**Hand-over after the shipyard and steel fabricator visits: air-driven needle scaler**

Both customers strip rust, old paint and weld slag from plate, seams and bolt heads. Grinders cannot follow uneven work, and chisels gouge it. They want a hand-held pneumatic needle scaler, used in spells adding up to four hours a day, outdoors, in wet and dusty air. We expect to sell 10,000 a year.

What they need:

- **Cleaning:** a patch at least 20 mm wide in one pass. At least 50 mm of needle must show, so that the user sees the work.
- **Rate:** at least 3,000 blows a minute from 6.2 bar at the tool, on no more than 350 L/min of free air. Their small compressors give no more.
- **Starting:** it must start every time, however it was last put down.
- **Access:** the whole tool must pass between ship's frames 60 mm apart.
- **Size:** no more than 410 mm long and 180 mm high without the hose, to fit their tool drawers.
- **Mass:** no more than 3.0 kg. It is held at arm's length.
- **Control:** it stops when the user lets go, and needs no more than 30 N from a gloved finger.
- **Spent air:** it must not blow at the face or the work, or leave as one bare jet.
- **Hose:** their nipples have a male G1/4 thread. The port must stay clean in storage.
- **Upkeep:** needles are changed on site with one hexagon key.

The price in the catalogue is to be about 190 euros, so the works cost should stay under 70 euros.

---

**What the brief turns into**

The load cases are 6.2 bar (0.62 N/mm²) in every air space, some 65 blows a second for hours, and a gloved finger on the control. Length, width and mass pull against the hammer's power. Positions below run along the barrel from the housing's mouth, rearwards positive.

**Fitting a hammer between the frames**

1. **The handle hangs below the hammer.** Needle tips to housing back take 252 + 105.5 = 357.5 mm. A handle in line needs 90 mm more for a gloved hand, which makes about 447 mm against the 410 allowed. A pistol grip keeps the tool at 366 mm.

2. **The air valve sits behind the bore, in line with it.** The housing is 52 mm wide. A 10 mm spool added on its side, with 3 mm of wall outside it, would make 52 + 13 = 65 mm, too wide for the frames. On top it would pass, but it needs a bored chest and sleeve of its own, which the cost aim does not favour. Two round steel blocks, each 6.5 mm thick, hold a loose disc between them instead.

3. **The bore is 19 mm.** I estimate 290 L/min at about 3,900 blows a minute and 3.1 J each, still to be tested. Air use grows with bore area, so a 22 mm bore would take 290 × (22/19)² = 389 L/min, over the limit.

**A hammer that starts from any position**

4. **The disc is 18.6 mm across, 0.91 mm thick and lifts 0.79 mm.** Each side has its own narrow feed: two 2.5 mm jets in front, two 0.8 mm deep slots behind. The pressure drop in the feed that flows pulls the disc over, even with the piston at rest.

5. **Two exhaust ports time the piston.** It is 36 mm long and has 0.03 mm of play. Its tail starts to clear the rear port about 10 mm before the blow. Air then flips the disc and reaches the front of the bore through a channel in the barrel wall. On the way back the piston closes the rear port, opens the front one and compresses the air behind it, which stops it.

6. **The barrel clamps the valve.** It screws into the housing with M40 × 1.5 at 60 N m. With a torque factor of 0.2 that gives 60 / (0.2 × 0.04) = 7.5 kN, against 0.62 × π/4 × 38² = 703 N of air. Heat eats into that: over the 80 mm from thread to end wall, aluminium outgrows steel by about 0.008 mm per 10 K, and the whole squeeze is only some 0.013 mm. The clamp left in a warm tool must be worked out before release, and the joint made springier if it goes slack. Two unlike dowels, 3 and 2 mm, let the blocks on one way only.

**Passing one blow to 19 needles**

7. **Nineteen 3 mm needles stand in rings of 1, 6 and 12.** The outer ring has a radius of 9.7 mm, so the bundle is 2 × (9.7 + 1.5) = 22.4 mm across.

8. **A driver stands between piston and needles.** The heads spread over 23.9 mm, more than the 19 mm piston can cover. The driver has a 32 mm flange and a 10.2 mm shank that stands 4 mm into the bore.

9. **A cup holds the needles.** Its rim keeps 7 mm between driver and floor, so each needle flies about 5 mm on its own and follows uneven work.

10. **The return spring is meant to take up a whole blow.** At 3.3 N/mm it gives 79 N fitted, 24 mm shorter than free, and 165 N after 26 mm more, so it absorbs (79 + 165)/2 × 0.026 = 3.2 J, against an estimated 3.1 J. That is too close to rely on: once the blow is measured, the spring may need more stiffness or travel. Its own frequency is 357,000 × 2.8 / (8.5 × 28.2²) = 148 Hz, between twice and three times the 65 Hz blow rate. It is shot peened, because four hours is about 0.9 million blows.

11. **Three M8 dog-point screws hold the needle tube.** They enter a groove round a spacer on the barrel's nose, at any angle. One 4 mm key frees the tube.

**Air in and out through one handle**

12. **A poppet stem shuts the air.** Pressure and spring both close it. Opening takes 0.62 × π/4 × 6.2² + 3.8 = about 23 N. The open throat has π/4 × (5.6² − 3²) = 17.6 mm². At 350 L/min the air there moves at about 46 m/s.

13. **Spent air leaves through the handle's foot.** It passes a foam pad and 14 holes of 2.3 mm. Their 58 mm² exceeds the 44 mm² of the exhaust drilling.

14. **The hose screws into steel.** The G1/4 port lies in a steel bushing and ends inside its plain collar, so a tight nipple does not spread the aluminium.

**Materials and processes at 10,000 a year**

15. **The housing is aluminium A356.** The sleeve round the barrel alone holds about 85 cm³. In iron with the same walls it would add 0.38 kg and take the tool to 3.08 kg. Gravity die-casting feeds the thick neck, so that it holds air. Pressure die-casting tends to trap gas there.

16. **Cost decides how the needles are made.** At 190,000 a year they are headed from wire in one blow. Turning them would waste most of a 4.5 mm bar.

| Pieces | Process | What it asks of the shape |
|---|---|---|
| Housing | gravity die-cast, bored, drilled, powder coated | parting in the middle plane, draft |
| Barrel, piston, valve blocks, holder in 16MnCr5 | turned, drilled, case-hardened, ground or honed | plain rounds, open grooves, grinding stock |
| Driver in 42CrMo4 | hot-headed, hardened, shank ground | 2 mm radius under the flange |
| Needle tube in C10C | cold-formed, bored, tapped, painted | gentle neck |
| Spacer, inlet bushing, brass throttle bushing, channel plug | turned | standard threads and grooves |
| Stainless stem | headed, grooves turned | round throughout |
| Zinc trigger, LDPE dust plug, NBR grip | die-cast or moulded | draft, even walls |
| Exhaust plate, valve disc, foam pad | blanked or die-cut | flat outlines |
| Springs | coiled | guided, clear of solid |

Bought parts are five O-rings, three spring pins, three M8 dog-point screws, an M8 lock screw and an M4 trigger screw.

**Building it from the handle forwards**

1. Stretch the grip over the housing's foot. Fit pad, exhaust plate and inlet bushing.
2. Put the O-rings on stem and throttle bushing. Join them, add the spring, push them in and drive the cross pin. Fasten the trigger.
3. Plug the barrel's cross drilling and fit its O-ring. Load piston, dowels, front block, disc and rear block.
4. Screw in the barrel by its 27 mm flats and lock it. Screw on the spacer and enter the driver.
5. Load the needles into the holder, and spring and holder into the tube. Push the tube home and tighten its three screws.
6. Test for leaks and blow rate, then fit the dust plug.

**Check against the brief**

| Target | Verdict |
|---|---|
| Patch 20 mm | met, 22.4 mm |
| Needles showing 50 mm | met, 67 mm with the needles pushed back |
| 3,000 blows a minute | to be tested; estimate 3,900 |
| 350 L/min | to be tested; estimate 290 |
| Starts every time | to be tested |
| Frames 60 mm apart | met, 52 mm at the housing; the tube with its screws is narrower |
| 410 × 180 mm | met, 366 × 163 mm; 397 mm with holder and needles fully forward |
| 3.0 kg | met, 2.70 kg |
| Stops on release, 30 N | spring and air both shut the valve; 23 N, and about 28 N pressed off centre, to be tested |
| Spent air | met in direction, down from the handle's foot through 14 holes; noise to be tested |
| G1/4 hose, clean port | met, 12 mm of full thread and a push-in plug |
| One key for needles | met, 4 mm for all three screws; hold the tube against the spring's 79 N |
| Four hours a day, wet and dusty | to be tested, the return spring's life first; vibration in the hand is not shown, so it must be measured, and the handle sprung if it is too high |
| 70 euros | not costed, to be priced piece by piece before release; the in-line valve and headed needles serve it |

**Trade-offs I accept**

- The bore has room for a 51 mm stroke, but the air cushion should turn the piston after 36 to 38 mm. The rest is length and mass that give no blow.
- The barrel's 4 mm channel is 89 mm deep and the 7.5 mm exhaust drilling reaches 110 mm. Both need long drills.
- The aluminium round the inlet thread is only about 3 mm thick, so the 25 N m must be kept to.
- The tube's screws stand 4 mm proud, and their thread has only the 4 mm wall to hold in. This one stays open: the torque it bears through repeated needle changes must be worked out, and the wall thickened if that is too little.

design.py (build123d, millimetres) builds the pieces and their assembly, and ends with product, the parts list, where each made piece names the folder of its shop programs.

FILE: design.py
"""Pistol-grip pneumatic needle scaler. X runs along the barrel from the housing's mouth to the rear, the handle points to -Y."""
from functools import cache
from math import cos, exp, pi, radians, sin, sqrt, tan

from build123d import *


# Chamfers
BREAK, EDGE, LEAD = 0.3, 0.5, 0.8

# Housing
MOUTH_D, HEAD_D, HEAD_X, HEAD_END, HEAD_R, HEAD_DOME, BELLY_Y = 51, 52, 34, 105.5, 11, 3, -26.5
NECK_X, NECK_W, NECK_Y = 45.5, 23, -56
BASE_Y, BASE_T, BASE_FRONT, BASE_REAR, BASE_W = -124, 5.5, 62.5, 114, 30
THREAD_D, THREAD_P, THREAD_L = 40, 1.5, 19  # barrel thread, tightened to 60 N m
SEAL_D, SEAL_X, WALL_X, RECESS_D = 38, 65, 96, 27  # seal bore, end wall and its cast relief
FEED_X, FEED_D, LOCK_D, LOCK_L = 75.5, 5.5, 8, 8  # feed drilling, shut by the barrel's lock screw
DUCT_D, DUCT_Y = 16.5, -102  # cored exhaust chamber
EXHAUST_D, EXHAUST_LEAN, EXHAUST_X = 7.5, 15, 62.5  # exhaust drilling, where it crosses the throttle
SUPPLY_D, SUPPLY_LEAN, SUPPLY_X = 7, 12, 87  # supply drilling, where it meets the throttle

# Grip
GRIP_T, GRIP_W, GRIP_FRONT, GRIP_RAKE, GRIP_REAR = 2, (26, 29), 65.5, 5, 113
GRIP_STRETCH = 0.5  # moulded this much slimmer than the handle, all round
BOSS_H, BOSS_Y = 1, -82  # under the grip, the handle's back swells round the inlet
FINGER_PITCH, FINGER_DEPTH, FINGER_Y = 19, 2.5, -60
GRIP_EDGE = [(48, -66), (59, -61), (70, -53), (80, -42), (88, -33.5), (97, -28.5), (108, -27)]
RIB_W, RIB_H = 4, 0.7
RIBS = [((71, -65), (77.5, -104)), ((78, -58), (86, -103)), ((85, -52), (93.5, -102)), ((92, -46), (102, -99))]

# Handle base
PLATE_X, PLATE_W, PLATE_T, PLATE_SUNK = (67.5, 111), 24, 1.52, 1
VENT_X, VENT_D, VENT_PITCH, VENT_ROWS = 79.5, 2.3, 4.6, (2, 3, 4, 3, 2)
PAD_D, PAD_T, PAD_SQUEEZE = 20, 6, 1.5  # open-cell foam of 30 pores an inch
INLET_X, HEX_AF, HEX_L = 100.5, 19, 10
PIPE_D, PIPE_P, PIPE_L, PIPE_DRILL, PIPE_DRILL_L = 13.16, 1.337, 16, 11.8, 18  # G1/4 port (ISO 1179-1) for the hose nipple, with 12 of full thread
COLLAR_BORE, COLLAR_L = 17.5, 10.5  # a plain collar walls the port, and is piloted in the handle
INLET_D, INLET_P, INLET_L, INLET_BORE, RELIEF_W = 14, 1, 25, 7, 2  # tightened to 25 N m
HEX_CHAMFER = [(-HEX_L, HEX_AF - 0.4), (1.2 - HEX_L, HEX_AF + 3.8)]
CAP_D, CAP_T, CAP_RIBS = 16, 2.5, 40
CAP_STUB, CAP_WALL = 12, 1.1

# Throttle
THROTTLE_Y, TRAVEL = -43, 4
TRIGGER_X, TRIGGER_L, TRIGGER_W, TRIGGER_TOP, TRIGGER_LOW, TRIGGER_SCREW_X, HOLLOW_R = 35, 12, 14, -29, -51.5, 43, 22
TRIGGER_REAR = TRIGGER_X + TRIGGER_L
TRIGGER_SCREW_D, TRIGGER_SCREW_L = 4, 6
PIN_D, PIN_L, PIN_X, PIN_OFF, PIN_GROOVE = 2.5, 22, 55.5, 5.5, 2.65
BUSH_X, SEAT_X, CHAMBER_X = TRIGGER_REAR + TRAVEL, 83, 90.5
BUSH_STEPS = ((14, 68.4), (13, 78.5), (12, CHAMBER_X))  # throttle bore as (d, x), stepped so that the O-rings clear the cross holes
BUSH_WAISTS, BUSH_WAIST_D, BUSH_RINGS, BUSH_PORT_D = ((58.5, 67.5), (72.5, 78)), 9, (70.2, 80.5), 4
STEM_D, STEM_X, STEM_RING_X, STEM_GLAND_D, STEM_WAIST_X, STEM_WAIST_D = 5, 40, 63, 3.3, 69, 3
THROAT_D, THROAT_X, SEAT_D, SEAT_ANGLE, POPPET_D, POPPET_X = 5.6, 72.5, 6.8, 30, 9.5, SEAT_X + 1.5
LIP_D, LIP_X = 5.3, 80.7  # the lip stands two thirds of the cord high, and keeps the seat ring in against the air
POCKET_D, POCKET_X = 8, 94  # seat of the throttle spring
THROTTLE_SPRING = dict(wire=0.6, outer=7, active_coils=4, free_length=13, fitted_length=POCKET_X - POPPET_X)
CORD, GLAND_W, GLAND_DEPTH = 1.5, 2.15, 1.2  # O-rings and their grooves
RINGS = {"Barrel ring": (35.5, CORD), "Front ring": (10.5, CORD), "Rear ring": (9.5, CORD), "Seat ring": (3, CORD), "Stem ring": (3.2, 1)}

# Hammer: the disc valve sends air to each end of the piston in turn, and flips when the piston uncovers an exhaust port.
# At 6.2 bar it is laid out for about 3,900 blows a minute of 3.1 J each, on 290 L/min of air.
BARREL_D, TAPER_X, TAPER_R = 38, -33, 22
NOSE_D, NOSE_P, NOSE_X, SHOULDER_X, NOSE_RELIEF_W = 24, 2, -64, -47, 3.15  # nose thread for the spacer
FLATS_AF, FLATS_X = 27, -41  # spanner flats, inside the tube's mouth
THREAD_X, WAIST_D, WAIST_X, LAND_L, BARREL_END = 1, 35, 17, 6, 83
BORE_D, BORE_X, PORTS = 19, -8, ((23, 5), (39, 6))  # piston bore; exhaust ports as (x, d)
CROSS_D, PLUG_X, PLUG_L = 4, BORE_X + 3, 3.8  # cross drilling of the return channel and its plug
CHANNEL_R, CHANNEL_STEPS = 13.5, ((4.5, 38.5), (4, PLUG_X - 1))  # stepped return channel as (d, x); the second step takes an extra-long drill
DOWEL_SIZES = {"Thick dowel": (3, 22), "Thin dowel": (2, 158)}  # as (d, angle); unlike, so that the blocks fit one way only
DOWEL_L, DOWEL_DEPTH, DOWEL_BLIND = 16, 6, 4.2  # the rear block's holes are blind, so that it only goes on last
PISTON_L, PISTON_NOSE_D, PISTON_NOSE_L = 36, 17, 5
BLOCK_T, BLOCK_HOLE, RETURN_D, RING_D, SLOT_W, LINK_DEPTH = (WALL_X - BARREL_END) / 2, 7, 4.5, 13, 3.175, 3.5
JET_D, JET_DEPTH, FRONT_RING, REAR_RING = 2.5, 4, 2.5, 0.8  # each side of the disc has its own narrow feed, whose pressure drop flips it from rest
DISC_D, DISC_T, CAGE_D, CAGE_DEPTH = 18.6, 0.91, 19, 1.7

# Needle attachment
TUBE_D, TUBE_X, TUBE_END, SPOUT_D, NECK_FROM, NECK_TO = 44, -185, -40, 32, -162, -146
TUBE_BORE, SPRING_BORE, SPOUT_BORE, SPRING_X = 36, 33, 26, -152
THROW = 26  # over this way the spring takes up a whole blow, so the holder turns back short of its stop
SCREW_D, SCREW_P, SCREW_L, SCREW_X, SCREW_ANGLES = 8, 1.25, 10, -56, (132, 252, 12)
DOG_D, DOG_L, GROOVE_D, GROOVE_W = 5.5, 2.25, 32, 7  # ISO 4028 points, and their groove round the spacer
KEY_D, KEY_R, KEY_DEPTH = 3, 15, 2.5  # holes for the pin spanner that tightens the spacer
SHANK_D, SOCKET_D, REACH, FLANGE_D, FLANGE_T, SHANK_R = 10.2, 10.3, 4, 32, 8, 2  # 0.401 inch air hammer shank
CUP_D, HEAD_ROOM, SKIRT_D, SKIRT_L = 27, 7, 32, 7  # the holder's rim meets the driver, and its skirt takes the spring
HOLDER_T, HOLDER_HOLE, HOLDER_SINK = 6, 3.2, 4.2
NEEDLE_D, NEEDLE_L, NEEDLE_RINGS = 3, 180, ((0, 1, 0), (5, 6, 0), (9.7, 12, 15))  # radius, count, first angle
NEEDLE_HEAD_D, NEEDLE_HEAD_L, NEEDLE_CONE = 4.5, 3, 30

# Fits
PISTON_D, LAND_D, STEM_FIT = BORE_D - 0.03, SEAL_D - 0.15, STEM_D - 0.08
BUSH_LANDS = [d - 0.06 for d, _ in BUSH_STEPS]
HOLDER_D, SPACER_D, COLLAR_D = TUBE_BORE - 0.25, TUBE_BORE - 0.12, COLLAR_BORE - 0.3
PLUG_D, DOWEL_PLAY = CROSS_D + 0.03, 0.7  # a spring pin's free end is up to 0.5 over its size

# Places that follow from the sizes
AXIS_Z = HEAD_D / 2
PLATE_Y = BASE_Y + PLATE_SUNK
HEX_Y = PLATE_Y - PLATE_T
GRIP_Y = BASE_Y + BASE_T
COLLAR_DEPTH = COLLAR_L - PLATE_T + 0.5
INLET_TAP = INLET_L - PLATE_T + 1.5 * INLET_P
INLET_DEPTH = INLET_TAP + 1.5 * INLET_P
ANVIL_X = NOSE_X - FLANGE_T
HOLDER_X = ANVIL_X - HEAD_ROOM - HOLDER_T
FEED_END = THROTTLE_Y + 4.5
STRIKE_X = BORE_X + REACH
STROKE = BARREL_END - STRIKE_X - PISTON_L
DISC_LIFT = CAGE_DEPTH - DISC_T
NEEDLE_CONE_L = (NEEDLE_HEAD_D - NEEDLE_D) / 2 / tan(radians(NEEDLE_CONE))
NEEDLE_PLAY = HEAD_ROOM - NEEDLE_HEAD_L + (HOLDER_SINK - NEEDLE_D) / 2 / tan(radians(NEEDLE_CONE))
RETURN_SPRING = dict(wire=2.8, outer=31, active_coils=8.5, free_length=91, fitted_length=HOLDER_X - SPRING_X)  # shot peened; its own frequency lies between twice and three times the blow rate


def polar(r, angle):
    return r * cos(radians(angle)), r * sin(radians(angle))


NEEDLES = [polar(r, first + 360 * k / count) for r, count, first in NEEDLE_RINGS for k in range(count)]
DOWELS = [(d, polar(CHANNEL_R, angle)) for d, angle in DOWEL_SIZES.values()]
CHANNEL = (0, -CHANNEL_R)
VENTS = [(VENT_X + (k - (count - 1) / 2) * VENT_PITCH, (row - 2) * VENT_PITCH * sqrt(3) / 2) for row, count in enumerate(VENT_ROWS) for k in range(count)]


def passage(x, lean, start, end):
    """Start, direction and length of a drilling that leans forward and passes the throttle's axis at x."""
    way = Vector(*polar(1, 90 + lean), 0)
    return Vector(x, THROTTLE_Y, 0) + way * (start - THROTTLE_Y) / way.Y, way, (end - start) / way.Y


EXHAUST = passage(EXHAUST_X, EXHAUST_LEAN, DUCT_Y - 1.5, -17)
SUPPLY = passage(SUPPLY_X, SUPPLY_LEAN, PLATE_Y + INLET_DEPTH - 1, THROTTLE_Y - 1)


def radii(outline):
    return [(x, d / 2) for x, d in outline]


def solid(outline):
    """Closes an outline of (x, diameter) along the axis."""
    return [(outline[0][0], 0), *outline, (outline[-1][0], 0)]


def turn(*outline, mode=Mode.ADD):
    """Revolves a closed outline of (x, diameter) about X."""
    revolve(Face(Wire.make_polygon(radii(outline))), Axis.X, mode=mode)


def groove(x0, x1, d):
    turn((x0, d), (x1, d), (x1, d + 20), (x0, d + 20), mode=Mode.SUBTRACT)


def drill(at, along, d, depth, point=0):
    """Cuts a hole; point is the drill's angle, or 0 for a flat floor."""
    plane = Plane(at, z_dir=along)
    add(Solid.make_cylinder(d / 2, depth, plane), mode=Mode.SUBTRACT)
    if point:
        add(Solid.make_cone(d / 2, 0, d / 2 / tan(radians(point / 2)), plane.offset(depth)), mode=Mode.SUBTRACT)


def base_plane(y):
    """Square to the handle, with the tool's X and Z as its axes, looking out of the base."""
    return Plane.XZ.offset(-y)


def oval(y, front, rear, width, full=0.63):
    """A section of the handle in four quarters, a little fuller than an ellipse."""
    middle = Vector((front + rear) / 2, y, 0)
    halves = [(Vector(u * (rear - front) / 2, 0, 0), Vector(0, 0, v * width / 2)) for u, v in ((1, 1), (-1, 1), (-1, -1), (1, -1))]
    return Wire([Edge.make_bezier(*[middle + p for p in (a, a + b * full, b + a * full, b)][::way]) for (a, b), way in zip(halves, (1, -1, 1, -1))])


@cache
def handle(inset, boss=0):
    """The handle's flowing body, inset from the grip's skin: raked front with finger grooves, arched back that flares at the web."""
    sections = []
    for y in range(-22, -122, -3):
        up = y - GRIP_Y
        front = GRIP_FRONT - up * tan(radians(GRIP_RAKE)) - FINGER_DEPTH * cos(pi * (y - FINGER_Y) / FINGER_PITCH) ** 2
        rear = GRIP_REAR - up**2 / 440 + 6 * exp((y - BELLY_Y) / 5) + boss / (1 + exp((y - BOSS_Y) / 5))
        width = GRIP_W[1] + (GRIP_W[0] - GRIP_W[1]) * (up / 90) ** 2
        sections.append(oval(y, front + inset, rear - inset, width - 2 * inset))
    return Solid.make_loft(sections)


@cache
def grip_zone():
    """The room between neck and base flange in which the grip lies; both its ends have draft."""
    def outline(z):
        edge = [Vector(x, y + abs(z) / 30, z) for x, y in GRIP_EDGE]
        low = GRIP_Y - abs(z) / 30
        return Wire([Edge.make_spline(edge), *Wire.make_polygon([edge[-1], (130, edge[-1].Y, z), (130, low, z), (edge[0].X, low, z), edge[0]], close=False).edges()])
    return Solid.make_loft([outline(z) for z in (-30, 0, 30)], ruled=True)


def head_plan(inset):
    """Half the head's outline seen from above: straight side, round corner, domed back."""
    with BuildSketch(Plane.XZ, mode=Mode.PRIVATE) as plan:
        r, end = HEAD_D / 2 - inset, HEAD_END - inset
        with BuildLine():
            Polyline((end - HEAD_DOME, r), (HEAD_X - 2, r), (HEAD_X - 2, 0), (end, 0))
            TangentArc((end, 0), (end - HEAD_DOME, r), tangent=(0, 1))
        make_face()
        fillet(plan.vertices().group_by(Axis.Y)[-1].sort_by(Axis.X)[-1], HEAD_R - inset)
    return plan.sketch.face()


def neck_section(x, width, low):
    """A round-bottomed block that sweeps out into the head's underside."""
    with BuildSketch(Plane.YZ.offset(x), mode=Mode.PRIVATE) as section:
        w = width / 2
        with BuildLine():
            Polyline((-20, 0), (-20, 20), (BELLY_Y + 3.8, 20))
            TangentArc((BELLY_Y - 7, w), (BELLY_Y + 3.8, 20), tangent=(1, 0))
            Line((BELLY_Y - 7, w), (low + w, w))
            TangentArc((low + w, w), (low, 0), tangent=(-1, 0))
            mirror(about=Plane.XZ)
        make_face()
    return section.sketch.face()


def trigger_section(x, grow):
    with BuildSketch(Plane.YZ.offset(x), mode=Mode.PRIVATE) as section:
        with Locations(((TRIGGER_TOP + TRIGGER_LOW) / 2, 0)):
            Rectangle(TRIGGER_TOP - TRIGGER_LOW + 2 * grow, TRIGGER_W + 2 * grow)
        fillet(section.vertices().group_by(Axis.X)[0], 6 + grow)
        fillet(section.vertices().group_by(Axis.X)[-1], 3 + grow)
    return section.sketch.face()


def plate_section(y, grow):
    with BuildSketch(base_plane(y), mode=Mode.PRIVATE) as section:
        with Locations((sum(PLATE_X) / 2, 0)):
            SlotOverall(PLATE_X[1] - PLATE_X[0] + 2 * grow, PLATE_W + 2 * grow)
    return section.sketch.face()


@cache
def housing_skin():
    """The casting's outside: mouth, head, neck, handle and base flange."""
    with BuildPart() as head:
        plan = head_plan(0)
        revolve(plan, Axis.X, -180)
        extrude([plan, plan.mirror(Plane.XY)], 30, dir=(0, -1, 0))
        with Locations((HEAD_X, BELLY_Y + 70, 0)):
            Cylinder(70, 200, rotation=(0, 90, 0), mode=Mode.INTERSECT)  # crowned underside, for draft
        fillet([e for e in head.edges() if e.bounding_box().max.Y < BELLY_Y + 6 and e.center().X > HEAD_X], 4.5)
        turn(*solid([(HEAD_X, HEAD_D), (HEAD_X + 6, 72), (120, 72)]), mode=Mode.INTERSECT)
    with BuildPart() as neck:
        loft([neck_section(NECK_X - 1, NECK_W, NECK_Y), neck_section(HEAD_END, NECK_W + 4, NECK_Y - 17)], ruled=True)
        with Locations((NECK_X + 150, 0, 0)):
            Cylinder(150, 200, rotation=(90, 0, 0), mode=Mode.INTERSECT)  # crowned front, for draft
        with BuildSketch(Plane.XZ):
            SlotOverall(2 * (HEAD_END - 3), 42)
        extrude(amount=80, mode=Mode.INTERSECT)
        add(grip_zone(), mode=Mode.SUBTRACT)
    with BuildPart() as flange:
        with BuildSketch(base_plane(GRIP_Y + 1)):
            with Locations(((BASE_FRONT + BASE_REAR) / 2, 0)):
                SlotOverall(BASE_REAR - BASE_FRONT, BASE_W)
        extrude(amount=BASE_T + 1)
        fillet(flange.edges().group_by(Axis.Y)[0], 1.5)
        add(grip_zone(), mode=Mode.SUBTRACT)
    with BuildPart() as skin:
        turn(*solid([(0, MOUTH_D - 2 * EDGE), (EDGE, MOUTH_D), (HEAD_X, HEAD_D)]))
        for part in (head.part, neck.part, handle(GRIP_T, BOSS_H), flange.part):
            add(part)
    return skin.part


@cache
def handle_cores():
    """The plate's recess, and behind it the pad's pocket and the exhaust chamber"""
    with BuildPart() as cores:
        loft([plate_section(BASE_Y, 0.4), plate_section(PLATE_Y, 0.3)])
        for d, top in ((PAD_D + 0.4, PLATE_Y + PAD_T - PAD_SQUEEZE), (DUCT_D, DUCT_Y)):
            with BuildSketch(base_plane(PLATE_Y)):
                with Locations((VENT_X, 0)):
                    Circle(d / 2)
            extrude(amount=PLATE_Y - top, taper=2)
        fillet(cores.edges().group_by(Axis.Y)[-1], 1.5)
    return cores.part


def bore_core():
    """The barrel's bore as cast; its end is left as the end wall's relief."""
    with BuildPart() as core:
        turn(*solid([(0, SEAL_D - 1.5), (WALL_X - 2.5, SEAL_D - 6), (WALL_X + 1, RECESS_D - 2)]))
    return core.part


def trigger_pocket():
    return Solid.make_loft([trigger_section(NECK_X - 1, 0.75).outer_wire(), trigger_section(BUSH_X, 0.4).outer_wire()])


HOUSING_BORE = [(SEAL_X - 3, THREAD_D), (SEAL_X, SEAL_D), (WALL_X, SEAL_D)]


def make_housing():
    with BuildPart() as housing:
        add(housing_skin())
        add([handle_cores(), trigger_pocket()], mode=Mode.SUBTRACT)
        turn(*solid([(0, THREAD_D), *HOUSING_BORE]), mode=Mode.SUBTRACT)
        add(bore_core(), mode=Mode.SUBTRACT)
        for (d, x), point in zip((*BUSH_STEPS, (POCKET_D, POCKET_X)), (118, 118, 0, 0)):
            drill((BUSH_X, THROTTLE_Y, 0), (1, 0, 0), d, x - BUSH_X, point)
        drill((PIN_X, THROTTLE_Y + PIN_OFF, 15), (0, 0, -1), PIN_D, 30)
        drill((FEED_X, HEAD_D / 2, 0), (0, -1, 0), LOCK_D, 10)
        drill((FEED_X, 0, 0), (0, -1, 0), FEED_D, -FEED_END, 118)
        for d, depth in ((COLLAR_BORE, COLLAR_DEPTH), (INLET_D, INLET_TAP), (INLET_D - INLET_P, INLET_DEPTH)):
            drill((INLET_X, PLATE_Y, 0), (0, 1, 0), d, depth)
        for d, (start, way, length) in ((EXHAUST_D, EXHAUST), (SUPPLY_D, SUPPLY)):
            drill(start, way, d, length, 118)
    return housing.part


@cache
def grip_skin():
    with BuildPart() as ribs:
        with BuildSketch():
            for top, low in RIBS:
                SlotCenterPoint((Vector(top) + Vector(low)) / 2, top, RIB_W)
        extrude(amount=20, both=True)
        add(handle(-RIB_H), mode=Mode.INTERSECT)
    with BuildPart() as skin:
        add(handle(0))
        add(ribs.part)
    return skin.part


def make_grip():
    with BuildPart() as grip:
        add(grip_skin())
        add(grip_zone(), mode=Mode.INTERSECT)
        add(handle(GRIP_T + GRIP_STRETCH, BOSS_H), mode=Mode.SUBTRACT)
    return grip.part


def make_exhaust_plate():
    with BuildPart() as plate:
        extrude(plate_section(PLATE_Y, 0), PLATE_T)
        with Locations(base_plane(HEX_Y)):
            with Locations(*VENTS):
                Hole(VENT_D / 2)
            with Locations((INLET_X, 0)):
                Hole(COLLAR_BORE / 2)
    return plate.part


def make_silencer_pad():
    with BuildPart() as pad:
        Cylinder(PAD_D / 2, PAD_T, align=(Align.CENTER, Align.CENTER, Align.MIN))
    return pad.part


INLET_CORE = INLET_D - 1.5 * INLET_P
INLET_OUTLINE = [(0, COLLAR_D), (COLLAR_L - EDGE, COLLAR_D), (COLLAR_L, COLLAR_D - 2 * EDGE), (COLLAR_L, INLET_D), (INLET_L - 0.75 * INLET_P, INLET_D), (INLET_L, INLET_CORE)]


def make_inlet_bushing():
    """X = 0 under the hexagon, which clamps the exhaust plate. The port ends inside the collar, short of the outer thread."""
    with BuildPart() as inlet:
        with BuildSketch(Plane.YZ):
            RegularPolygon(HEX_AF / 2, 6, major_radius=False)
        extrude(amount=-HEX_L)
        turn((-HEX_L, 0), *HEX_CHAMFER, (0, HEX_CHAMFER[1][1]), (0, 0), mode=Mode.INTERSECT)
        turn(*solid(INLET_OUTLINE))
        groove(COLLAR_L, COLLAR_L + RELIEF_W, INLET_CORE)
        drill((-HEX_L, 0, 0), (1, 0, 0), PIPE_D, PIPE_L)
        drill((-HEX_L, 0, 0), (1, 0, 0), PIPE_DRILL, PIPE_DRILL_L, 140)
        drill((0, 0, 0), (1, 0, 0), INLET_BORE, INLET_L)
    return inlet.part


def make_dust_plug():
    """X = 0 under the ribbed cap; the hollow, tapered stub wedges on the crests of the G1/4 thread."""
    with BuildPart() as plug:
        turn((-CAP_T, 0), (-CAP_T, CAP_D - 2 * EDGE), (EDGE - CAP_T, CAP_D), (0, CAP_D), (0, PIPE_DRILL + 0.5), (CAP_STUB - 1, PIPE_DRILL + 0.03),
             (CAP_STUB, PIPE_DRILL - 0.6), (CAP_STUB, PIPE_DRILL - 2 * CAP_WALL), (0, PIPE_DRILL - 2 * CAP_WALL - 0.3), (0, 0))
        with BuildSketch(Plane.YZ):
            with PolarLocations(CAP_D / 2 + 0.1, CAP_RIBS):
                Circle(0.4)
        extrude(amount=-CAP_T, mode=Mode.SUBTRACT)
    return plug.part

def trigger_casting():
    with BuildPart() as trigger:
        extrude(trigger_section(TRIGGER_REAR, 0), -TRIGGER_L - 1, taper=1)
        with Locations((TRIGGER_X + 2 - HOLLOW_R, (TRIGGER_TOP + TRIGGER_LOW) / 2)):
            Cylinder(HOLLOW_R, 2 * TRIGGER_W, mode=Mode.SUBTRACT)
        fillet([e for e in trigger.edges() if e.bounding_box().max.X < TRIGGER_X + 3], 2.5)
        with BuildSketch(Plane.YZ.offset(TRIGGER_REAR)):
            with Locations((TRIGGER_TOP - 5.5, 0)):
                RectangleRounded(6.5, TRIGGER_W - 4.5, 1.5)
            with Locations((THROTTLE_Y, 0)):
                Circle(STEM_D / 2 - 0.25)
        extrude(amount=-7, taper=2.5, mode=Mode.SUBTRACT)  # cored from behind
    return trigger.part


def make_trigger():
    with BuildPart() as trigger:
        add(trigger_casting())
        drill((TRIGGER_REAR, THROTTLE_Y, 0), (-1, 0, 0), STEM_D, TRIGGER_REAR - STEM_X, 118)
        drill((TRIGGER_SCREW_X, THROTTLE_Y, 0), (0, -1, 0), TRIGGER_SCREW_D, 10)
    return trigger.part


BUSH_OUTLINE = [(BUSH_X, BUSH_LANDS[0] - 2 * BREAK), (BUSH_X + BREAK, BUSH_LANDS[0]), (BUSH_WAISTS[0][0] + 1, BUSH_LANDS[0]), (BUSH_WAISTS[0][0] + 2, BUSH_LANDS[1]),
                (BUSH_WAISTS[1][0] + 1, BUSH_LANDS[1]), (BUSH_WAISTS[1][0] + 2, BUSH_LANDS[2]), (SEAT_X - BREAK, BUSH_LANDS[2]), (SEAT_X, BUSH_LANDS[2] - 2 * BREAK)]
BUSH_GROOVES = [(PIN_X - PIN_GROOVE / 2, PIN_X + PIN_GROOVE / 2, 2 * PIN_OFF - PIN_D - 0.5), *((x0, x1, BUSH_WAIST_D) for x0, x1 in BUSH_WAISTS),
                *((x - GLAND_W / 2, x + GLAND_W / 2, d - 2 * GLAND_DEPTH) for x, (d, _) in zip(BUSH_RINGS, BUSH_STEPS[1:]))]
SEAT = [(SEAT_X, SEAT_D), (SEAT_X - (SEAT_D - THROAT_D) / 2 / tan(radians(SEAT_ANGLE)), THROAT_D), (THROAT_X, THROAT_D), (THROAT_X - 1.5, STEM_D)]


def make_throttle_bushing():
    with BuildPart() as bushing:
        turn((BUSH_X, STEM_D), *BUSH_OUTLINE, *SEAT)
        for x0, x1, d in BUSH_GROOVES:
            groove(x0, x1, d)
        drill((FEED_X, BUSH_WAIST_D, 0), (0, -1, 0), BUSH_PORT_D, 2 * BUSH_WAIST_D)
    return bushing.part


STEM_OUTLINE = [(STEM_X, STEM_FIT - 2 * EDGE), (STEM_X + EDGE, STEM_FIT), (LIP_X - 2, STEM_FIT), (LIP_X - 1, LIP_D), (SEAT_X, LIP_D),
                (SEAT_X, POPPET_D), (POPPET_X, POPPET_D), (POPPET_X, STEM_D), (POPPET_X + 2.5, STEM_D - 0.4)]
STEM_GROOVES = [(STEM_RING_X - 0.75, STEM_RING_X + 0.75, STEM_GLAND_D), (STEM_WAIST_X, LIP_X, STEM_WAIST_D), (SEAT_X - CORD, SEAT_X, STEM_GLAND_D)]


def make_throttle_stem():
    with BuildPart() as stem:
        turn(*solid(STEM_OUTLINE))
        for x0, x1, d in STEM_GROOVES:
            groove(x0, x1, d)
    return stem.part


NOSE_CORE = NOSE_D - 1.5 * NOSE_P
BARREL_NOSE = [(NOSE_X, NOSE_CORE), (NOSE_X + 0.75 * NOSE_P, NOSE_D), (SHOULDER_X, NOSE_D),
               (SHOULDER_X, BARREL_D - 2 * TAPER_R + 2 * sqrt(TAPER_R**2 - (TAPER_X - SHOULDER_X) ** 2))]
BARREL_THREAD = [(TAPER_X, BARREL_D), (THREAD_X, BARREL_D), (THREAD_X + 1, THREAD_D), (WAIST_X - 2.5, THREAD_D)]
BARREL_TAIL = [(WAIST_X, WAIST_D), (SEAL_X - 2, WAIST_D), (SEAL_X + 0.5, LAND_D), (SEAL_X + LAND_L, LAND_D), (SEAL_X + LAND_L + 1, WAIST_D),
               (BARREL_END - EDGE, WAIST_D), (BARREL_END, WAIST_D - 2 * EDGE)]
NOSE_RELIEF = (SHOULDER_X - NOSE_RELIEF_W, SHOULDER_X, NOSE_CORE)
SEAL_GROOVE = (SEAL_X + (LAND_L - GLAND_W) / 2, SEAL_X + (LAND_L + GLAND_W) / 2, SEAL_D - 2 * GLAND_DEPTH)


def make_barrel():
    with BuildPart() as barrel:
        with BuildSketch():
            with BuildLine():
                Polyline(radii([*BARREL_THREAD, *BARREL_TAIL, (BARREL_END, 0), (NOSE_X, 0), *BARREL_NOSE]))
                TangentArc(radii([BARREL_THREAD[0], BARREL_NOSE[-1]]), tangent=(-1, 0))
            make_face()
        revolve(axis=Axis.X)
        groove(*NOSE_RELIEF)
        groove(*SEAL_GROOVE)
        with BuildSketch(Plane.YZ.offset(FLATS_X)):
            Rectangle(2 * BARREL_D, BARREL_D)
            Rectangle(FLATS_AF, BARREL_D, mode=Mode.SUBTRACT)
        extrude(amount=NOSE_X - FLATS_X, mode=Mode.SUBTRACT)
        turn(*solid([(NOSE_X, SOCKET_D + 2 * SHANK_R), (NOSE_X + SHANK_R, SOCKET_D), (BORE_X, SOCKET_D), (BORE_X, BORE_D), (BARREL_END - EDGE, BORE_D),
                     (BARREL_END, BORE_D + 2 * EDGE)]), mode=Mode.SUBTRACT)
        drill((BORE_X + 1, 0, 0), (-1, 0, 0), SOCKET_D + 2 * EDGE, 1, 118)  # breaks the edge on which the piston lands
        for x, d in PORTS:
            drill((x, 0, 0), (0, -1, 0), d, BARREL_D)
        for d, x in CHANNEL_STEPS:
            drill((BARREL_END, *CHANNEL), (-1, 0, 0), d, BARREL_END - x, 118)
        drill((PLUG_X, 0, 0), (0, 0, -1), CROSS_D, BARREL_D)
        for d, spot in DOWELS:
            drill((BARREL_END, *spot), (-1, 0, 0), d, DOWEL_DEPTH, 118)
    return barrel.part


PLUG_OUTLINE = [(0, PLUG_D), (PLUG_L - EDGE, PLUG_D), (PLUG_L, PLUG_D - BREAK)]


def make_channel_plug():
    with BuildPart() as plug:
        turn(*solid(PLUG_OUTLINE))
    return plug.part


PISTON_OUTLINE = [(0, PISTON_NOSE_D - 2 * EDGE), (EDGE, PISTON_NOSE_D), (PISTON_NOSE_L, PISTON_D), (PISTON_L - LEAD, PISTON_D), (PISTON_L, PISTON_D - 2 * LEAD)]


def make_piston():
    with BuildPart() as piston:
        turn(*solid(PISTON_OUTLINE))
    return piston.part


def valve_block(ring_depth):
    """X = 0 is the joint face. A ring groove surrounds the seat, and the return hole lies in line with the barrel's channel."""
    with BuildPart(mode=Mode.PRIVATE) as block:
        turn((0, BLOCK_HOLE), (0, WAIST_D - 2 * BREAK), (-BREAK, WAIST_D), (BREAK - BLOCK_T, WAIST_D), (-BLOCK_T, WAIST_D - 2 * BREAK), (-BLOCK_T, BLOCK_HOLE))
        with BuildSketch(Plane.YZ):
            Circle((RING_D + SLOT_W) / 2)
            Circle((RING_D - SLOT_W) / 2, mode=Mode.SUBTRACT)
        extrude(amount=-ring_depth, mode=Mode.SUBTRACT)
        drill((0, *CHANNEL), (-1, 0, 0), RETURN_D, BLOCK_T)
    return block.part


def make_front_valve_block():
    """The cage holds the disc. Two jets feed the ring groove from below the cage, so the disc shuts them off from its other side."""
    with BuildPart() as block:
        add(valve_block(CAGE_DEPTH + FRONT_RING))
        drill((0, 0, 0), (-1, 0, 0), CAGE_D, CAGE_DEPTH)
        for side in (1, -1):
            drill((-JET_DEPTH, side * WAIST_D / 2, 0), (0, -side, 0), JET_D, (WAIST_D - RING_D) / 2, 118)
        for d, spot in DOWELS:
            drill((0, *spot), (-1, 0, 0), d + DOWEL_PLAY, BLOCK_T)
    return block.part


def make_rear_valve_block():
    """Two shallow slots feed the ring groove. A slot in its back leads from the centre hole to the return hole."""
    with BuildPart() as block:
        add(valve_block(REAR_RING).mirror(Plane.YZ))
        with BuildSketch(Plane.YZ):
            Rectangle(WAIST_D + 2, SLOT_W)
            Circle(RING_D / 2, mode=Mode.SUBTRACT)
        extrude(amount=REAR_RING, mode=Mode.SUBTRACT)
        with BuildSketch(Plane.YZ.offset(BLOCK_T)):
            SlotCenterPoint(Vector(CHANNEL) / 2, CHANNEL, SLOT_W)
        extrude(amount=-LINK_DEPTH, mode=Mode.SUBTRACT)
        for d, spot in DOWELS:
            drill((0, *spot), (1, 0, 0), d + DOWEL_PLAY, DOWEL_BLIND, 140)
    return block.part


def make_valve_disc():
    with BuildPart() as disc:
        Cylinder(DISC_D / 2, DISC_T, align=(Align.CENTER, Align.CENTER, Align.MIN))
    return disc.part


TUBE_WAIST = ((NECK_FROM + NECK_TO) / 2, (SPOUT_D + TUBE_D) / 2)
STOP_X = HOLDER_X - SKIRT_L - THROW
TUBE_INSIDE = [(TUBE_END, TUBE_BORE + 2 * EDGE), (TUBE_END - EDGE, TUBE_BORE), (STOP_X, TUBE_BORE), (STOP_X, SPRING_BORE), (SPRING_X, SPRING_BORE),
               (SPRING_X, SPOUT_BORE), (TUBE_X, SPOUT_BORE)]


def make_needle_tube():
    with BuildPart() as tube:
        with BuildSketch():
            with BuildLine():
                TangentArc(radii([(NECK_FROM, SPOUT_D), TUBE_WAIST]), tangent=(1, 0))
                TangentArc(radii([(NECK_TO, TUBE_D), TUBE_WAIST]), tangent=(-1, 0))
                Polyline(radii([(NECK_TO, TUBE_D), (TUBE_END - EDGE, TUBE_D), (TUBE_END, TUBE_D - 2 * EDGE), *TUBE_INSIDE, (TUBE_X, SPOUT_D - 2 * LEAD),
                                (TUBE_X + LEAD, SPOUT_D), (NECK_FROM, SPOUT_D)]))
            make_face()
        revolve(axis=Axis.X)
        for angle in SCREW_ANGLES:
            drill((SCREW_X, 0, 0), (0, *polar(1, angle)), SCREW_D, TUBE_D)
    return tube.part


SPACER_X = NOSE_X + EDGE
SPACER_OUTLINE = [(SHOULDER_X, SPACER_D - 2 * EDGE), (SHOULDER_X - EDGE, SPACER_D), (SPACER_X + EDGE, SPACER_D), (SPACER_X, SPACER_D - 2 * EDGE)]
SCREW_GROOVE = (SCREW_X - DOG_D / 2, SCREW_X - DOG_D / 2 + GROOVE_W, GROOVE_D)


def make_spacer():
    """It stays screwed on the barrel's nose. With the tube pushed home on the barrel's taper, the set screws find its groove at any angle."""
    with BuildPart() as spacer:
        turn(*SPACER_OUTLINE, (SPACER_X, NOSE_D), (SHOULDER_X, NOSE_D))
        groove(*SCREW_GROOVE)
        for side in (1, -1):
            drill((SPACER_X, side * KEY_R, 0), (1, 0, 0), KEY_D, KEY_DEPTH, 118)
    return spacer.part


SHANK_L = STRIKE_X - NOSE_X
FLANGE_OUTLINE = [(-FLANGE_T, FLANGE_D - 2 * LEAD), (LEAD - FLANGE_T, FLANGE_D), (-LEAD, FLANGE_D), (0, FLANGE_D - 2 * LEAD)]


def make_driver():
    """X = 0 under the flange, which rests on the barrel's nose."""
    with BuildPart() as driver:
        turn(*solid([*FLANGE_OUTLINE, (0, SHANK_D), (SHANK_L - LEAD, SHANK_D), (SHANK_L, SHANK_D - 2 * LEAD)]))
        fillet([e for e in driver.edges().filter_by(GeomType.CIRCLE) if abs(e.arc_center.X) < 0.01 and e.radius < SHANK_D], SHANK_R)
    return driver.part


RIM_X = HOLDER_T + HEAD_ROOM
HOLDER_OUTLINE = [(-SKIRT_L, HOLDER_D - 2 * BREAK), (BREAK - SKIRT_L, HOLDER_D), (RIM_X - LEAD, HOLDER_D), (RIM_X, HOLDER_D - 2 * LEAD)]


def make_needle_holder():
    """A cup; X = 0 is the spring's seat, in front of its floor."""
    with BuildPart() as holder:
        turn(*solid(HOLDER_OUTLINE))
        drill((RIM_X, 0, 0), (-1, 0, 0), CUP_D, HEAD_ROOM)
        drill((-SKIRT_L, 0, 0), (1, 0, 0), SKIRT_D, SKIRT_L)
        fillet(holder.edges().filter_by_position(Axis.X, 0, HOLDER_T).filter_by(GeomType.CIRCLE), EDGE)
        with Locations(Plane.YZ.offset(HOLDER_T)):
            with Locations(*NEEDLES):
                CounterSinkHole(HOLDER_HOLE / 2, HOLDER_SINK / 2, counter_sink_angle=2 * NEEDLE_CONE)
    return holder.part


NEEDLE_OUTLINE = [(-NEEDLE_L, NEEDLE_D), (-NEEDLE_HEAD_L, NEEDLE_D), (NEEDLE_CONE_L - NEEDLE_HEAD_L, NEEDLE_HEAD_D), (-BREAK, NEEDLE_HEAD_D), (0, NEEDLE_HEAD_D - 2 * BREAK)]


def make_needle():
    """X = 0 is the struck face of the head; the tip is cut square."""
    with BuildPart() as needle:
        turn(*solid(NEEDLE_OUTLINE))
    return needle.part


def coil(spring):
    with BuildPart() as part:
        with BuildSketch():
            Circle(spring["outer"] / 2)
            Circle(spring["outer"] / 2 - spring["wire"], mode=Mode.SUBTRACT)
        extrude(amount=spring["fitted_length"])
    return part.part


def make_return_spring():
    return coil(RETURN_SPRING)


def make_throttle_spring():
    return coil(THROTTLE_SPRING)


def make_set_screw(d, length):
    with BuildPart(mode=Mode.PRIVATE) as screw:
        Cylinder(d / 2, length, align=(Align.CENTER, Align.CENTER, Align.MAX))
        chamfer(screw.edges().filter_by(GeomType.CIRCLE), 0.075 * d)
        with BuildSketch():
            RegularPolygon(d / 4, 6, major_radius=False)
        extrude(amount=-min(0.6 * d, 0.4 * length), mode=Mode.SUBTRACT)
    return screw.part


def make_tube_screw():
    with BuildPart() as screw:
        add(make_set_screw(SCREW_D, SCREW_L - DOG_L))
        with BuildSketch(Plane.XY.offset(-SCREW_L)):
            Circle(DOG_D / 2)
        extrude(amount=DOG_L)
    return screw.part


def make_spring_pin(d, length):
    with BuildPart() as pin:
        Cylinder(d / 2, length, align=(Align.CENTER, Align.CENTER, Align.MIN))
        chamfer(pin.edges().filter_by(GeomType.CIRCLE), d / 10)
        Hole(0.3 * d)
    return pin.part


def make_o_ring(size):
    bore, cord = size
    with BuildPart() as ring:
        Torus((bore + cord) / 2, cord / 2)
    return ring.part


def at(x=0, y=0, z=0):
    """A place measured from the middle of the housing's mouth."""
    return [x, y, AXIS_Z + z]


def place(x=0, y=0, z=0, way=None):
    """The same as a location; way turns the piece's Z there."""
    return Location(Plane(at(x, y, z), z_dir=way)) if way else Pos(*at(x, y, z))


if __name__ == "__main__":
    FRONT, BACK, UP, DOWN = [-1, 0, 0], [1, 0, 0], [0, 1, 0], [0, -1, 0]
    needle, tube_screw = make_needle(), make_tube_screw()
    thick_dowel, thin_dowel = (place(BARREL_END - DOWEL_DEPTH, *spot, way=BACK) * make_spring_pin(d, DOWEL_L) for d, spot in DOWELS)
    assembly = Compound(children=[
        place() * make_housing(),  # Housing-1
        place() * make_grip(),  # Grip-1
        place() * make_exhaust_plate(),  # Exhaust plate-1
        place(VENT_X, PLATE_Y, way=UP) * make_silencer_pad(),  # Silencer pad-1
        place(INLET_X, HEX_Y) * Rot(0, -5, 90) * make_inlet_bushing(),  # Inlet bushing-1
        place(INLET_X, HEX_Y - HEX_L) * Rot(0, 0, 90) * make_dust_plug(),  # Dust plug-1
        place() * make_trigger(),  # Trigger-1
        place(TRIGGER_SCREW_X, THROTTLE_Y - STEM_FIT / 2 - TRIGGER_SCREW_L, way=DOWN) * make_set_screw(TRIGGER_SCREW_D, TRIGGER_SCREW_L),  # Trigger screw-1
        place(0, THROTTLE_Y) * make_throttle_bushing(),  # Throttle bushing-1
        place(0, THROTTLE_Y) * make_throttle_stem(),  # Throttle stem-1
        place(POPPET_X, THROTTLE_Y, way=BACK) * make_throttle_spring(),  # Throttle spring-1
        place(PIN_X, THROTTLE_Y + PIN_OFF, -PIN_L / 2) * make_spring_pin(PIN_D, PIN_L),  # Cross pin-1
        place(BUSH_RINGS[0], THROTTLE_Y, way=BACK) * make_o_ring(RINGS["Front ring"]),  # Front ring-1
        place(BUSH_RINGS[1], THROTTLE_Y, way=BACK) * make_o_ring(RINGS["Rear ring"]),  # Rear ring-1
        place(STEM_RING_X, THROTTLE_Y, way=BACK) * make_o_ring(RINGS["Stem ring"]),  # Stem ring-1
        place(SEAT_X - CORD / 2, THROTTLE_Y, way=BACK) * make_o_ring(RINGS["Seat ring"]),  # Seat ring-1
        place() * make_barrel(),  # Barrel-1
        place(SEAL_X + LAND_L / 2, way=BACK) * make_o_ring(RINGS["Barrel ring"]),  # Barrel ring-1
        place(PLUG_X, 0, 0.1 - BARREL_D / 2) * Rot(0, -90, 0) * make_channel_plug(),  # Channel plug-1
        place(FEED_X, WAIST_D / 2 + LOCK_L, way=UP) * make_set_screw(LOCK_D, LOCK_L),  # Lock screw-1
        place(STRIKE_X) * make_piston(),  # Piston-1
        thick_dowel,  # Thick dowel-1
        thin_dowel,  # Thin dowel-1
        place(BARREL_END + BLOCK_T) * make_front_valve_block(),  # Front valve block-1
        place(BARREL_END + BLOCK_T, way=FRONT) * make_valve_disc(),  # Valve disc-1
        place(BARREL_END + BLOCK_T) * make_rear_valve_block(),  # Rear valve block-1
        place() * make_needle_tube(),  # Needle tube-1
        place() * make_spacer(),  # Spacer-1
        *[place(SCREW_X, *polar(GROOVE_D / 2 + SCREW_L, a), way=(0, *polar(1, a))) * tube_screw for a in SCREW_ANGLES],  # Tube screw
        place(NOSE_X) * make_driver(),  # Driver-1
        place(HOLDER_X) * make_needle_holder(),  # Needle holder-1
        place(SPRING_X, way=BACK) * make_return_spring(),  # Return spring-1
        *[place(ANVIL_X, *spot) * needle for spot in NEEDLES],  # Needle
    ])

    def made(name, material, finish, **more):
        return {name: {"folder": name.lower().replace(" ", "_"), "material": material, "finish": finish, **more}}

    def thread(male, d, pitch, start, end):
        return {"male": male, "d": d, "pitch": pitch, "from": start, "to": end}

    CASE_STEEL, BLACK = "case-hardening steel 16MnCr5", "blackened steel"
    needles = [f"Needle-{k + 1}" for k in range(len(NEEDLES))]
    flights = [f"needle {k + 1}" for k in range(len(NEEDLES))]
    dowels = [f"{name}-1" for name in DOWEL_SIZES]
    tube_screws = [f"Tube screw-{k + 1}" for k in range(len(SCREW_ANGLES))]

    def slide(name, on, where, axis, span, **more):
        return {"name": name, "type": "slide", "on": on, "moves": name, "at": where, "axis": axis, "range": span, **more}

    def put(copies, way, travel):
        return {"put": copies if isinstance(copies, list) else [copies], "from": way, "travel": travel}

    def blow(seconds, phase):
        return [{"move": {"disc": DISC_LIFT}, "seconds": 0.05},
                {"move": {"piston": -0.8 * STROKE, **dict.fromkeys(flights, 0)}, "seconds": seconds},
                {"move": {"disc": 0}, "seconds": 0.05},
                {"move": {"piston": 0}, "seconds": seconds / 2},
                {"move": {"piston": REACH, **{f: NEEDLE_PLAY * (1 + (k + phase) % 3) / 3 for k, f in enumerate(flights)}}, "seconds": seconds / 3}]

    product = {
        "name": "Pneumatic needle scaler",
        "yearly": 10000,

        "pieces": {
            **made("Housing", "aluminium A356", "#242426 paint", threads=[  # wrinkle powder coat
                thread(False, THREAD_D, THREAD_P, [0, 0, 0], [THREAD_L, 0, 0]),
                thread(False, INLET_D, INLET_P, [INLET_X, PLATE_Y + COLLAR_DEPTH, 0], [INLET_X, PLATE_Y + INLET_TAP, 0])]),
            **made("Grip", "rubber NBR", "#c8303a rubber"),
            **made("Exhaust plate", "steel DC01", BLACK),
            **made("Silencer pad", "foam", "black foam"),
            **made("Inlet bushing", "free-cutting steel 11SMnPb30", BLACK, threads=[thread(True, INLET_D, INLET_P, [COLLAR_L + RELIEF_W, 0, 0], [INLET_L, 0, 0])]),
            **made("Dust plug", "LDPE", "#26262a plastic"),
            **made("Trigger", "zinc", "#b01c24 paint"),
            **made("Throttle bushing", "brass C360", "brass"),
            **made("Throttle stem", "stainless steel 304", "stainless steel"),
            **made("Throttle spring", "stainless steel 304", "stainless steel"),
            **made("Barrel", CASE_STEEL, BLACK, threads=[
                thread(True, THREAD_D, THREAD_P, [THREAD_X, 0, 0], [WAIST_X - 1, 0, 0]),
                thread(True, NOSE_D, NOSE_P, [NOSE_X, 0, 0], [NOSE_RELIEF[0], 0, 0])]),
            **made("Channel plug", "free-cutting steel 11SMnPb30", BLACK),
            **made("Piston", CASE_STEEL, "steel"),
            **made("Front valve block", CASE_STEEL, "steel"),
            **made("Rear valve block", CASE_STEEL, "steel"),
            **made("Valve disc", "stainless spring steel 301", "stainless steel"),
            **made("Needle tube", "cold-heading steel C10C", "#0a0a0a paint"),
            **made("Spacer", "mild steel S235", BLACK, threads=[thread(False, NOSE_D, NOSE_P, [SPACER_X, 0, 0], [SHOULDER_X, 0, 0])]),
            **made("Driver", "alloy steel 42CrMo4", BLACK),
            **made("Needle holder", CASE_STEEL, BLACK),
            **made("Return spring", "spring steel", BLACK),
            **made("Needle", "steel C45", BLACK),
            "Tube screw": {"bought": f"dog point set screw ISO 4028 M{SCREW_D} x {SCREW_L}", "material": "alloy steel 42CrMo4", "finish": BLACK,
                           "threads": [thread(True, SCREW_D, SCREW_P, [0, 0, 0], [0, 0, DOG_L - SCREW_L])]},
            "Lock screw": {"bought": f"ISO4026 M{LOCK_D}x{LOCK_L}", "finish": BLACK},
            "Trigger screw": {"bought": f"ISO4026 M{TRIGGER_SCREW_D}x{TRIGGER_SCREW_L}", "finish": BLACK},
            "Cross pin": {"bought": f"spring pin ISO 8752 {PIN_D} x {PIN_L}", "material": "spring steel", "finish": BLACK},
            **{name: {"bought": f"spring pin ISO 8752 {d} x {DOWEL_L}", "material": "spring steel", "finish": BLACK} for name, (d, _) in DOWEL_SIZES.items()},
            **{name: {"bought": f"ORING {bore}x{cord}", "material": "rubber NBR"} for name, (bore, cord) in RINGS.items()},
        },
        "bodies": {
            "frame": ["Housing-1"],
            "plug": ["Dust plug-1"],
            "trigger": ["Trigger-1", "Trigger screw-1", "Throttle stem-1", "Stem ring-1", "Seat ring-1"],
            "disc": ["Valve disc-1"],
            "piston": ["Piston-1"],
            "driver": ["Driver-1"],
            "holder": ["Needle holder-1"],
            **{flight: [copy] for flight, copy in zip(flights, needles)},
        },
        "joins": [["Cross pin-1", "Housing-1", "press"], *[[copy, "Barrel-1", "press"] for copy in dowels],
                  ["Channel plug-1", "Barrel-1", "press"],  # driven in wet with sealing compound
                  ["Inlet bushing-1", "Housing-1", "glue"], ["Lock screw-1", "Housing-1", "glue"], ["Trigger screw-1", "Trigger-1", "glue"],
                  ["Spacer-1", "Barrel-1", "glue"], *[[copy, "Needle tube-1", "glue"] for copy in tube_screws]],
        "joints": [
            slide("plug", "frame", at(INLET_X, HEX_Y - HEX_L), DOWN, [0, 25], loose=True),  # a taper that wedges, pulled out before use
            slide("trigger", "frame", at(BUSH_X, THROTTLE_Y), BACK, [0, TRAVEL]),
            slide("disc", "frame", at(BARREL_END + BLOCK_T), FRONT, [0, DISC_LIFT], holds_by="load"),
            slide("piston", "frame", at(STRIKE_X), FRONT, [-STROKE, REACH], holds_by="load"),
            *[slide(name, "frame", at(x), FRONT, [0, THROW]) for name, x in (("driver", NOSE_X), ("holder", HOLDER_X))],
            *[slide(flight, "holder", at(HOLDER_X, *spot), FRONT, [0, NEEDLE_PLAY], holds_by="load") for flight, spot in zip(flights, NEEDLES)],
        ],
        "followers": [{"joint": "driver", "between": ["Driver-1", "Piston-1"], "toward": -1},
                      {"joint": "holder", "between": ["Needle holder-1", "Driver-1"], "toward": -1}],
        "stops": [
            {"joint": "trigger", "at": TRAVEL, "between": ["Trigger-1", "Throttle bushing-1"]},
            {"joint": "piston", "at": REACH, "between": ["Piston-1", "Barrel-1"]},
            {"joint": "piston", "at": -STROKE, "between": ["Piston-1", "Front valve block-1"]},
        ],
        "springs": [
            {"copy": "Throttle spring-1", "from": ["trigger", at(POPPET_X, THROTTLE_Y)], "to": ["frame", at(POCKET_X, THROTTLE_Y)]},
            {"copy": "Return spring-1", "from": ["frame", at(SPRING_X)], "to": ["holder", at(HOLDER_X)]},
        ],
        "order": [
            {"put": ["Housing-1"]},
            put("Grip-1", DOWN, 110),  # stretched over the base flange
            put("Silencer pad-1", DOWN, 15), put("Exhaust plate-1", DOWN, 15), put("Inlet bushing-1", DOWN, 35),
            {"group": "stem", "steps": [{"put": ["Throttle stem-1"]}, put("Seat ring-1", FRONT, 50), put("Stem ring-1", FRONT, 30)]},
            {"group": "throttle", "steps": [
                {"put": ["Throttle bushing-1"]}, put("Front ring-1", BACK, 20), put("Rear ring-1", BACK, 10),
                put("@stem", BACK, 50), put("Throttle spring-1", BACK, 10)]},
            put("@throttle", FRONT, 110), put("Cross pin-1", [0, 0, 1], 40),
            put("Trigger-1", FRONT, 60), put("Trigger screw-1", DOWN, 20),
            {"group": "hammer", "steps": [
                {"put": ["Barrel-1"]}, put("Channel plug-1", [0, 0, -1], 10), put("Barrel ring-1", BACK, 25), put("Piston-1", BACK, 100),
                put(dowels, BACK, 15), put("Front valve block-1", BACK, 25), put("Valve disc-1", BACK, 15), put("Rear valve block-1", BACK, 15)]},
            put("@hammer", FRONT, 110),  # screwed in over the last 15 mm
            put("Lock screw-1", UP, 20), put("Spacer-1", FRONT, 25), put("Driver-1", FRONT, 70),
            {"group": "bundle", "steps": [{"put": ["Needle holder-1"]}, put(needles, BACK, 190)]},
            {"group": "attachment", "steps": [
                {"put": ["Needle tube-1"]}, put("Return spring-1", BACK, 115), put("@bundle", BACK, 220)]},
            put("@attachment", FRONT, 70),
            *[put(copy, [0, *polar(1, angle)], 25) for copy, angle in zip(tube_screws, SCREW_ANGLES)],
            put("Dust plug-1", DOWN, 15),
        ],
        "show": [{"move": {"plug": 25}, "seconds": 0.6}, {"move": {"trigger": TRAVEL}, "seconds": 0.5},
                 *[step for phase in range(6) for step in blow(0.35, phase)],
                 {"move": {"trigger": 0, "piston": 0, **dict.fromkeys(flights, 0)}, "seconds": 0.5}],
        "stands": False,
        "tolerances": {"Barrel": {"features": [{"at": [PLUG_X, 0, PLUG_L / 2 - BARREL_D / 2], "size": [0, 0.02]}]},  # the plug's press fit
                       "Channel plug": {"features": [{"at": [PLUG_L / 2, PLUG_D / 2, 0], "size": "h6"}]}},
        "spec": {
            "size": [366, 163, 52], "grams": 2700, "mates": [["Inlet bushing-1", "G1/4"]],
            "loads": [{"in": "Housing-1", "bar": 6.2}, {"in": "Barrel-1", "bar": 6.2}, {"joint": "trigger", "newtons": 30}],
            "flows": [{"of": "air", "bar": 6.2, "in": at(INLET_X, HEX_Y + 4), "out": at(VENTS[0][0], PLATE_Y - PLATE_T / 2, VENTS[0][1]),
                       "open": {"plug": 25, "trigger": TRAVEL}, "shut": {"plug": 25, "trigger": 0}}],
        },
    }
